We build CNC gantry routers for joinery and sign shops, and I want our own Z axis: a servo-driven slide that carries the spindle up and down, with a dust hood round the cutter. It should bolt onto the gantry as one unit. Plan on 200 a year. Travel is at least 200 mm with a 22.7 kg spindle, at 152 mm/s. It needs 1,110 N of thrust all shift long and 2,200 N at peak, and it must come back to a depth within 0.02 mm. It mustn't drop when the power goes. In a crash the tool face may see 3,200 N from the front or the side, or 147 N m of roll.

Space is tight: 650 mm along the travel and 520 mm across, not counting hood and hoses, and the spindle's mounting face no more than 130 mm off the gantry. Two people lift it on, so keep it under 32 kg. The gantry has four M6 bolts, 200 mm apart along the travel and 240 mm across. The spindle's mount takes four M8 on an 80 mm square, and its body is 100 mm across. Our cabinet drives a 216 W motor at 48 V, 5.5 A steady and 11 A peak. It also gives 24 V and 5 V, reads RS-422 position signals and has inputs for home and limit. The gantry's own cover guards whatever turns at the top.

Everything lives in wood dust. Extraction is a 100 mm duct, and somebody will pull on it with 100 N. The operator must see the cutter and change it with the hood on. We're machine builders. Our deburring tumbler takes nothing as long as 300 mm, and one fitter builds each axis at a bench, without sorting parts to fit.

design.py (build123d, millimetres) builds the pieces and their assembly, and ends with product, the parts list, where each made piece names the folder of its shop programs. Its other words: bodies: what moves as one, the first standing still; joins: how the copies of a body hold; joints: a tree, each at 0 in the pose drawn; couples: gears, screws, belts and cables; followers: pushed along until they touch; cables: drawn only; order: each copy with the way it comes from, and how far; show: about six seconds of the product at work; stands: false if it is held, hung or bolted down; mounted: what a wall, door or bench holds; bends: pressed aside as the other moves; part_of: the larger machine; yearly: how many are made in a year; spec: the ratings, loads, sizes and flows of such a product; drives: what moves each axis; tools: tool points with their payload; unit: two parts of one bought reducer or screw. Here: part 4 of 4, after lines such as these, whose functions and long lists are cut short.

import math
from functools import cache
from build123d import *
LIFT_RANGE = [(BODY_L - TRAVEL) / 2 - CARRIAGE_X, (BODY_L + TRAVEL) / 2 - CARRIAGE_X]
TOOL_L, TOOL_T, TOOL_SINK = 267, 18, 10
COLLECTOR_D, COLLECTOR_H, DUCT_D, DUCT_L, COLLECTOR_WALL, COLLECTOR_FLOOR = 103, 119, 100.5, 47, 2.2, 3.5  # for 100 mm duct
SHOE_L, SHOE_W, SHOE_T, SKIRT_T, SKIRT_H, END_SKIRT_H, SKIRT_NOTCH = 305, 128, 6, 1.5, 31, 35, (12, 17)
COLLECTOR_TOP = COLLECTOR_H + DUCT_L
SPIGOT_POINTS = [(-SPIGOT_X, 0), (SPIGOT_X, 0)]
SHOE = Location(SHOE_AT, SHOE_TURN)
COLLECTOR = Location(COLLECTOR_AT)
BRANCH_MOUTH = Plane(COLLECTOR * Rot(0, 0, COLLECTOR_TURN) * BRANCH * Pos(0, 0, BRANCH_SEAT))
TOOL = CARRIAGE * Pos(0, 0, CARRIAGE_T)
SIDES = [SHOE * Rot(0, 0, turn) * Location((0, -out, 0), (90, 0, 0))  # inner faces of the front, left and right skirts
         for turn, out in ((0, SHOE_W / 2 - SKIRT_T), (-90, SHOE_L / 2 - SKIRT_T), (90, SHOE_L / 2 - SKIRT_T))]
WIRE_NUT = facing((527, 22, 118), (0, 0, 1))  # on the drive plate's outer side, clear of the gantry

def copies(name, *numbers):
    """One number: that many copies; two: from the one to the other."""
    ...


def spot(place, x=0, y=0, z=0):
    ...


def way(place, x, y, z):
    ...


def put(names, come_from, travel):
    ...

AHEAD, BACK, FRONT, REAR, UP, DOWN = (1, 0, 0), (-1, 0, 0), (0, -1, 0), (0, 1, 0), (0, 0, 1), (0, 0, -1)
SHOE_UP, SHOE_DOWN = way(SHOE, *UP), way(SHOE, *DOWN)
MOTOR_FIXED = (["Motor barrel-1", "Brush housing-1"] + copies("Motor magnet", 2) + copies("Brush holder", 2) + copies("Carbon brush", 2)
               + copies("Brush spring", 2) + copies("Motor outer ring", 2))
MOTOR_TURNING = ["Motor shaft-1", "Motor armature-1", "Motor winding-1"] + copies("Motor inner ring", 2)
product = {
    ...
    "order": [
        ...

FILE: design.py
        put(["Far inner ring-1", "Far outer ring-1"], BACK, 20), put("Circlip-1", BACK, 15), put("End cover-1", BACK, 10), put(copies("Cover screw", 4), BACK, 15),
        {"group": "carriage plate", "steps": [{"put": ["Carriage plate-1"]}, put(copies("Dowel", 3, 4), REAR, 15)]},  # pressed on the bench, so that no force goes through the balls
        # The nut's row of blocks is screwed tight first. The eccentric pins then push the other row outward until a dial gauge shows no play; they turn 10 degrees more, and that row is tightened.
        put(copies("Eccentric pin", 2), REAR, 15), put("@carriage plate", REAR, 20), put(copies("Block screw", 8), REAR, 20),
        put("Tool plate-1", REAR, 20), put(copies("Tool plate screw", 6), REAR, 30),
        {"group": "adapter", "steps": [{"put": ["Adapter plate-1"]}, put(copies("Adapter dowel", 2), REAR, 15)]},
        put("@adapter", FRONT, 15), put(copies("Adapter screw", 4), FRONT, 25),
        put(copies("Side plug", 2) + ["Tie base-1", "Label-1"], UP, 15), put("Tie base screw-1", UP, 15), put(copies("Side plug", 3, 4), DOWN, 10),
        put("Pulley-1", AHEAD, 30), put("Pulley set screw-1", REAR, 15), put("Pulley set screw-2", UP, 15),
        put("Motor bracket-1", AHEAD, 45), put(copies("Bracket screw", 4), AHEAD, 30),
        put("Collector holder-1", BACK, 15), put(copies("Holder bolt", 2), BACK, 20),
        {"group": "encoder cap", "steps": [{"put": ["Encoder cap-1"]}, put("Socket-1", BACK, 15), put(["Switch socket-1", "Plug-1"], BACK, 15)]},
        {"group": "motor", "steps": [
            {"put": MOTOR_FIXED + MOTOR_TURNING},
            put("Motor flange-1", AHEAD, 50), put(copies("Motor screw", 4), AHEAD, 20),
            put("Key-1", REAR, 10), put(["Brake-1", "Brake disc-1"], BACK, 65), put(copies("Brake screw", 3), BACK, 45),
            put("Brake housing-1", BACK, 65), put(copies("Housing screw", 3), BACK, 55),
            put(["Encoder-1", "Encoder disc-1"], BACK, 20), put(copies("Encoder screw", 2), BACK, 20),
            put(copies("Standoff", 3), BACK, 25), put("Line driver board-1", BACK, 10), put(copies("Board screw", 3), BACK, 12),
            put("@encoder cap", BACK, 35), put(copies("Encoder cap screw", 2), BACK, 65)]},
        put("@motor", BACK, 45), put(copies("Washer", 4), AHEAD, 10), put(copies("Flange screw", 4), AHEAD, 30),
        # The belt is looped over both pulleys, and the motor's is then pushed on its shaft; here they come one by one
        put("Belt-1", AHEAD, 25), put("Motor pulley-1", AHEAD, 35), put("Pulley set screw-3", REAR, 15), put("Pulley set screw-4", UP, 15),
        put("Wire nut-1", way(WIRE_NUT, *UP), 20),
        put("Collector-1", UP, 80), put(copies("Collector screw", 3), DOWN, 20), put("Inlet cap-1", DOWN, 25),
        {"group": "shoe", "steps": [
            {"put": ["Shoe plate-1"]},
            put(copies("Spigot", 2), SHOE_UP, 15),
            put(copies("Long bar", 2), SHOE_DOWN, 10), put(copies("End bar", 2), SHOE_DOWN, 20), put(copies("Bar screw", 14), SHOE_UP, 20),
            *[put(name, way(side, *UP), 15) for side, names in zip(SIDES, (
                ("Long brush-1", "Long skirt-1", copies("Skirt screw", 4)), ("End brush-1", "End skirt-1", copies("Skirt screw", 5, 6)),
                ("End brush-2", "End skirt-2", copies("Skirt screw", 7, 8)))) for name in names],
            {"group": "clamp", "steps": [{"put": ["Clamp body-1"]}, put("Clamp cap-1", way(SHOE, *BACK), 10), put(copies("Clamp screw", 4), way(SHOE, *BACK), 85)]},
            put("@clamp", SHOE_UP, 45), put(copies("Clamp foot screw", 2), SHOE_UP, 45)]},
        {"group": "upper hose", "steps": [{"put": ["Upper hose-1"]}, put("Hose clamp-1", SHOE_DOWN, 20), put("Branch clamp-1", way(Location(BRANCH_MOUTH), *DOWN), 20)]},
        {"group": "lower hose", "steps": [{"put": ["Lower hose-1"]}, put("Hose clamp-2", SHOE_DOWN, 20), put("Hose clamp-3", UP, 55)]},
        put("@lower hose", DOWN, 60), put("@upper hose", way(Location(BRANCH_MOUTH), *UP), 35),
        put("@shoe", SHOE_DOWN, 35),
    ],
    "show": [
        {"move": {"lift": LIFT_RANGE[1]}, "seconds": 0.7},
        {"move": {"lift": LIFT_RANGE[0]}, "seconds": 2},
        {"move": {"lift": -90}, "seconds": 0.9},
        {"move": {"lift": -150}, "seconds": 0.9},
        {"move": {"lift": 0}, "seconds": 1.5},
    ],
    "spec": {
        "grams": 26000,
        "volts": 48,
        "watts": 216,
        "loads": [{"on": "Tool plate-1", "newtons": 3200, "way": FRONT}, {"on": "Tool plate-1", "newtons": 3200, "way": UP}, {"on": "Tool plate-1", "newtons": 2200, "way": AHEAD},
                  {"on": "Tool plate-1", "newtons": 1470, "way": FRONT, "at": spot(TOOL, 0, 100, TOOL_T)},  # 147 N m of roll
                  {"on": "Collector-1", "newtons": 100, "way": BACK, "at": spot(COLLECTOR, COLLECTOR_D / 2 - 2, 0, COLLECTOR_TOP - 5)}],  # a pull on the duct
        "flows": [{"of": "air", "bar": 0.05, "in": spot(SHOE, x, y, -SHOE_T + 1), "out": spot(COLLECTOR, z=COLLECTOR_TOP - 2), "bore": 40} for x, y in SPIGOT_POINTS],
    },
}
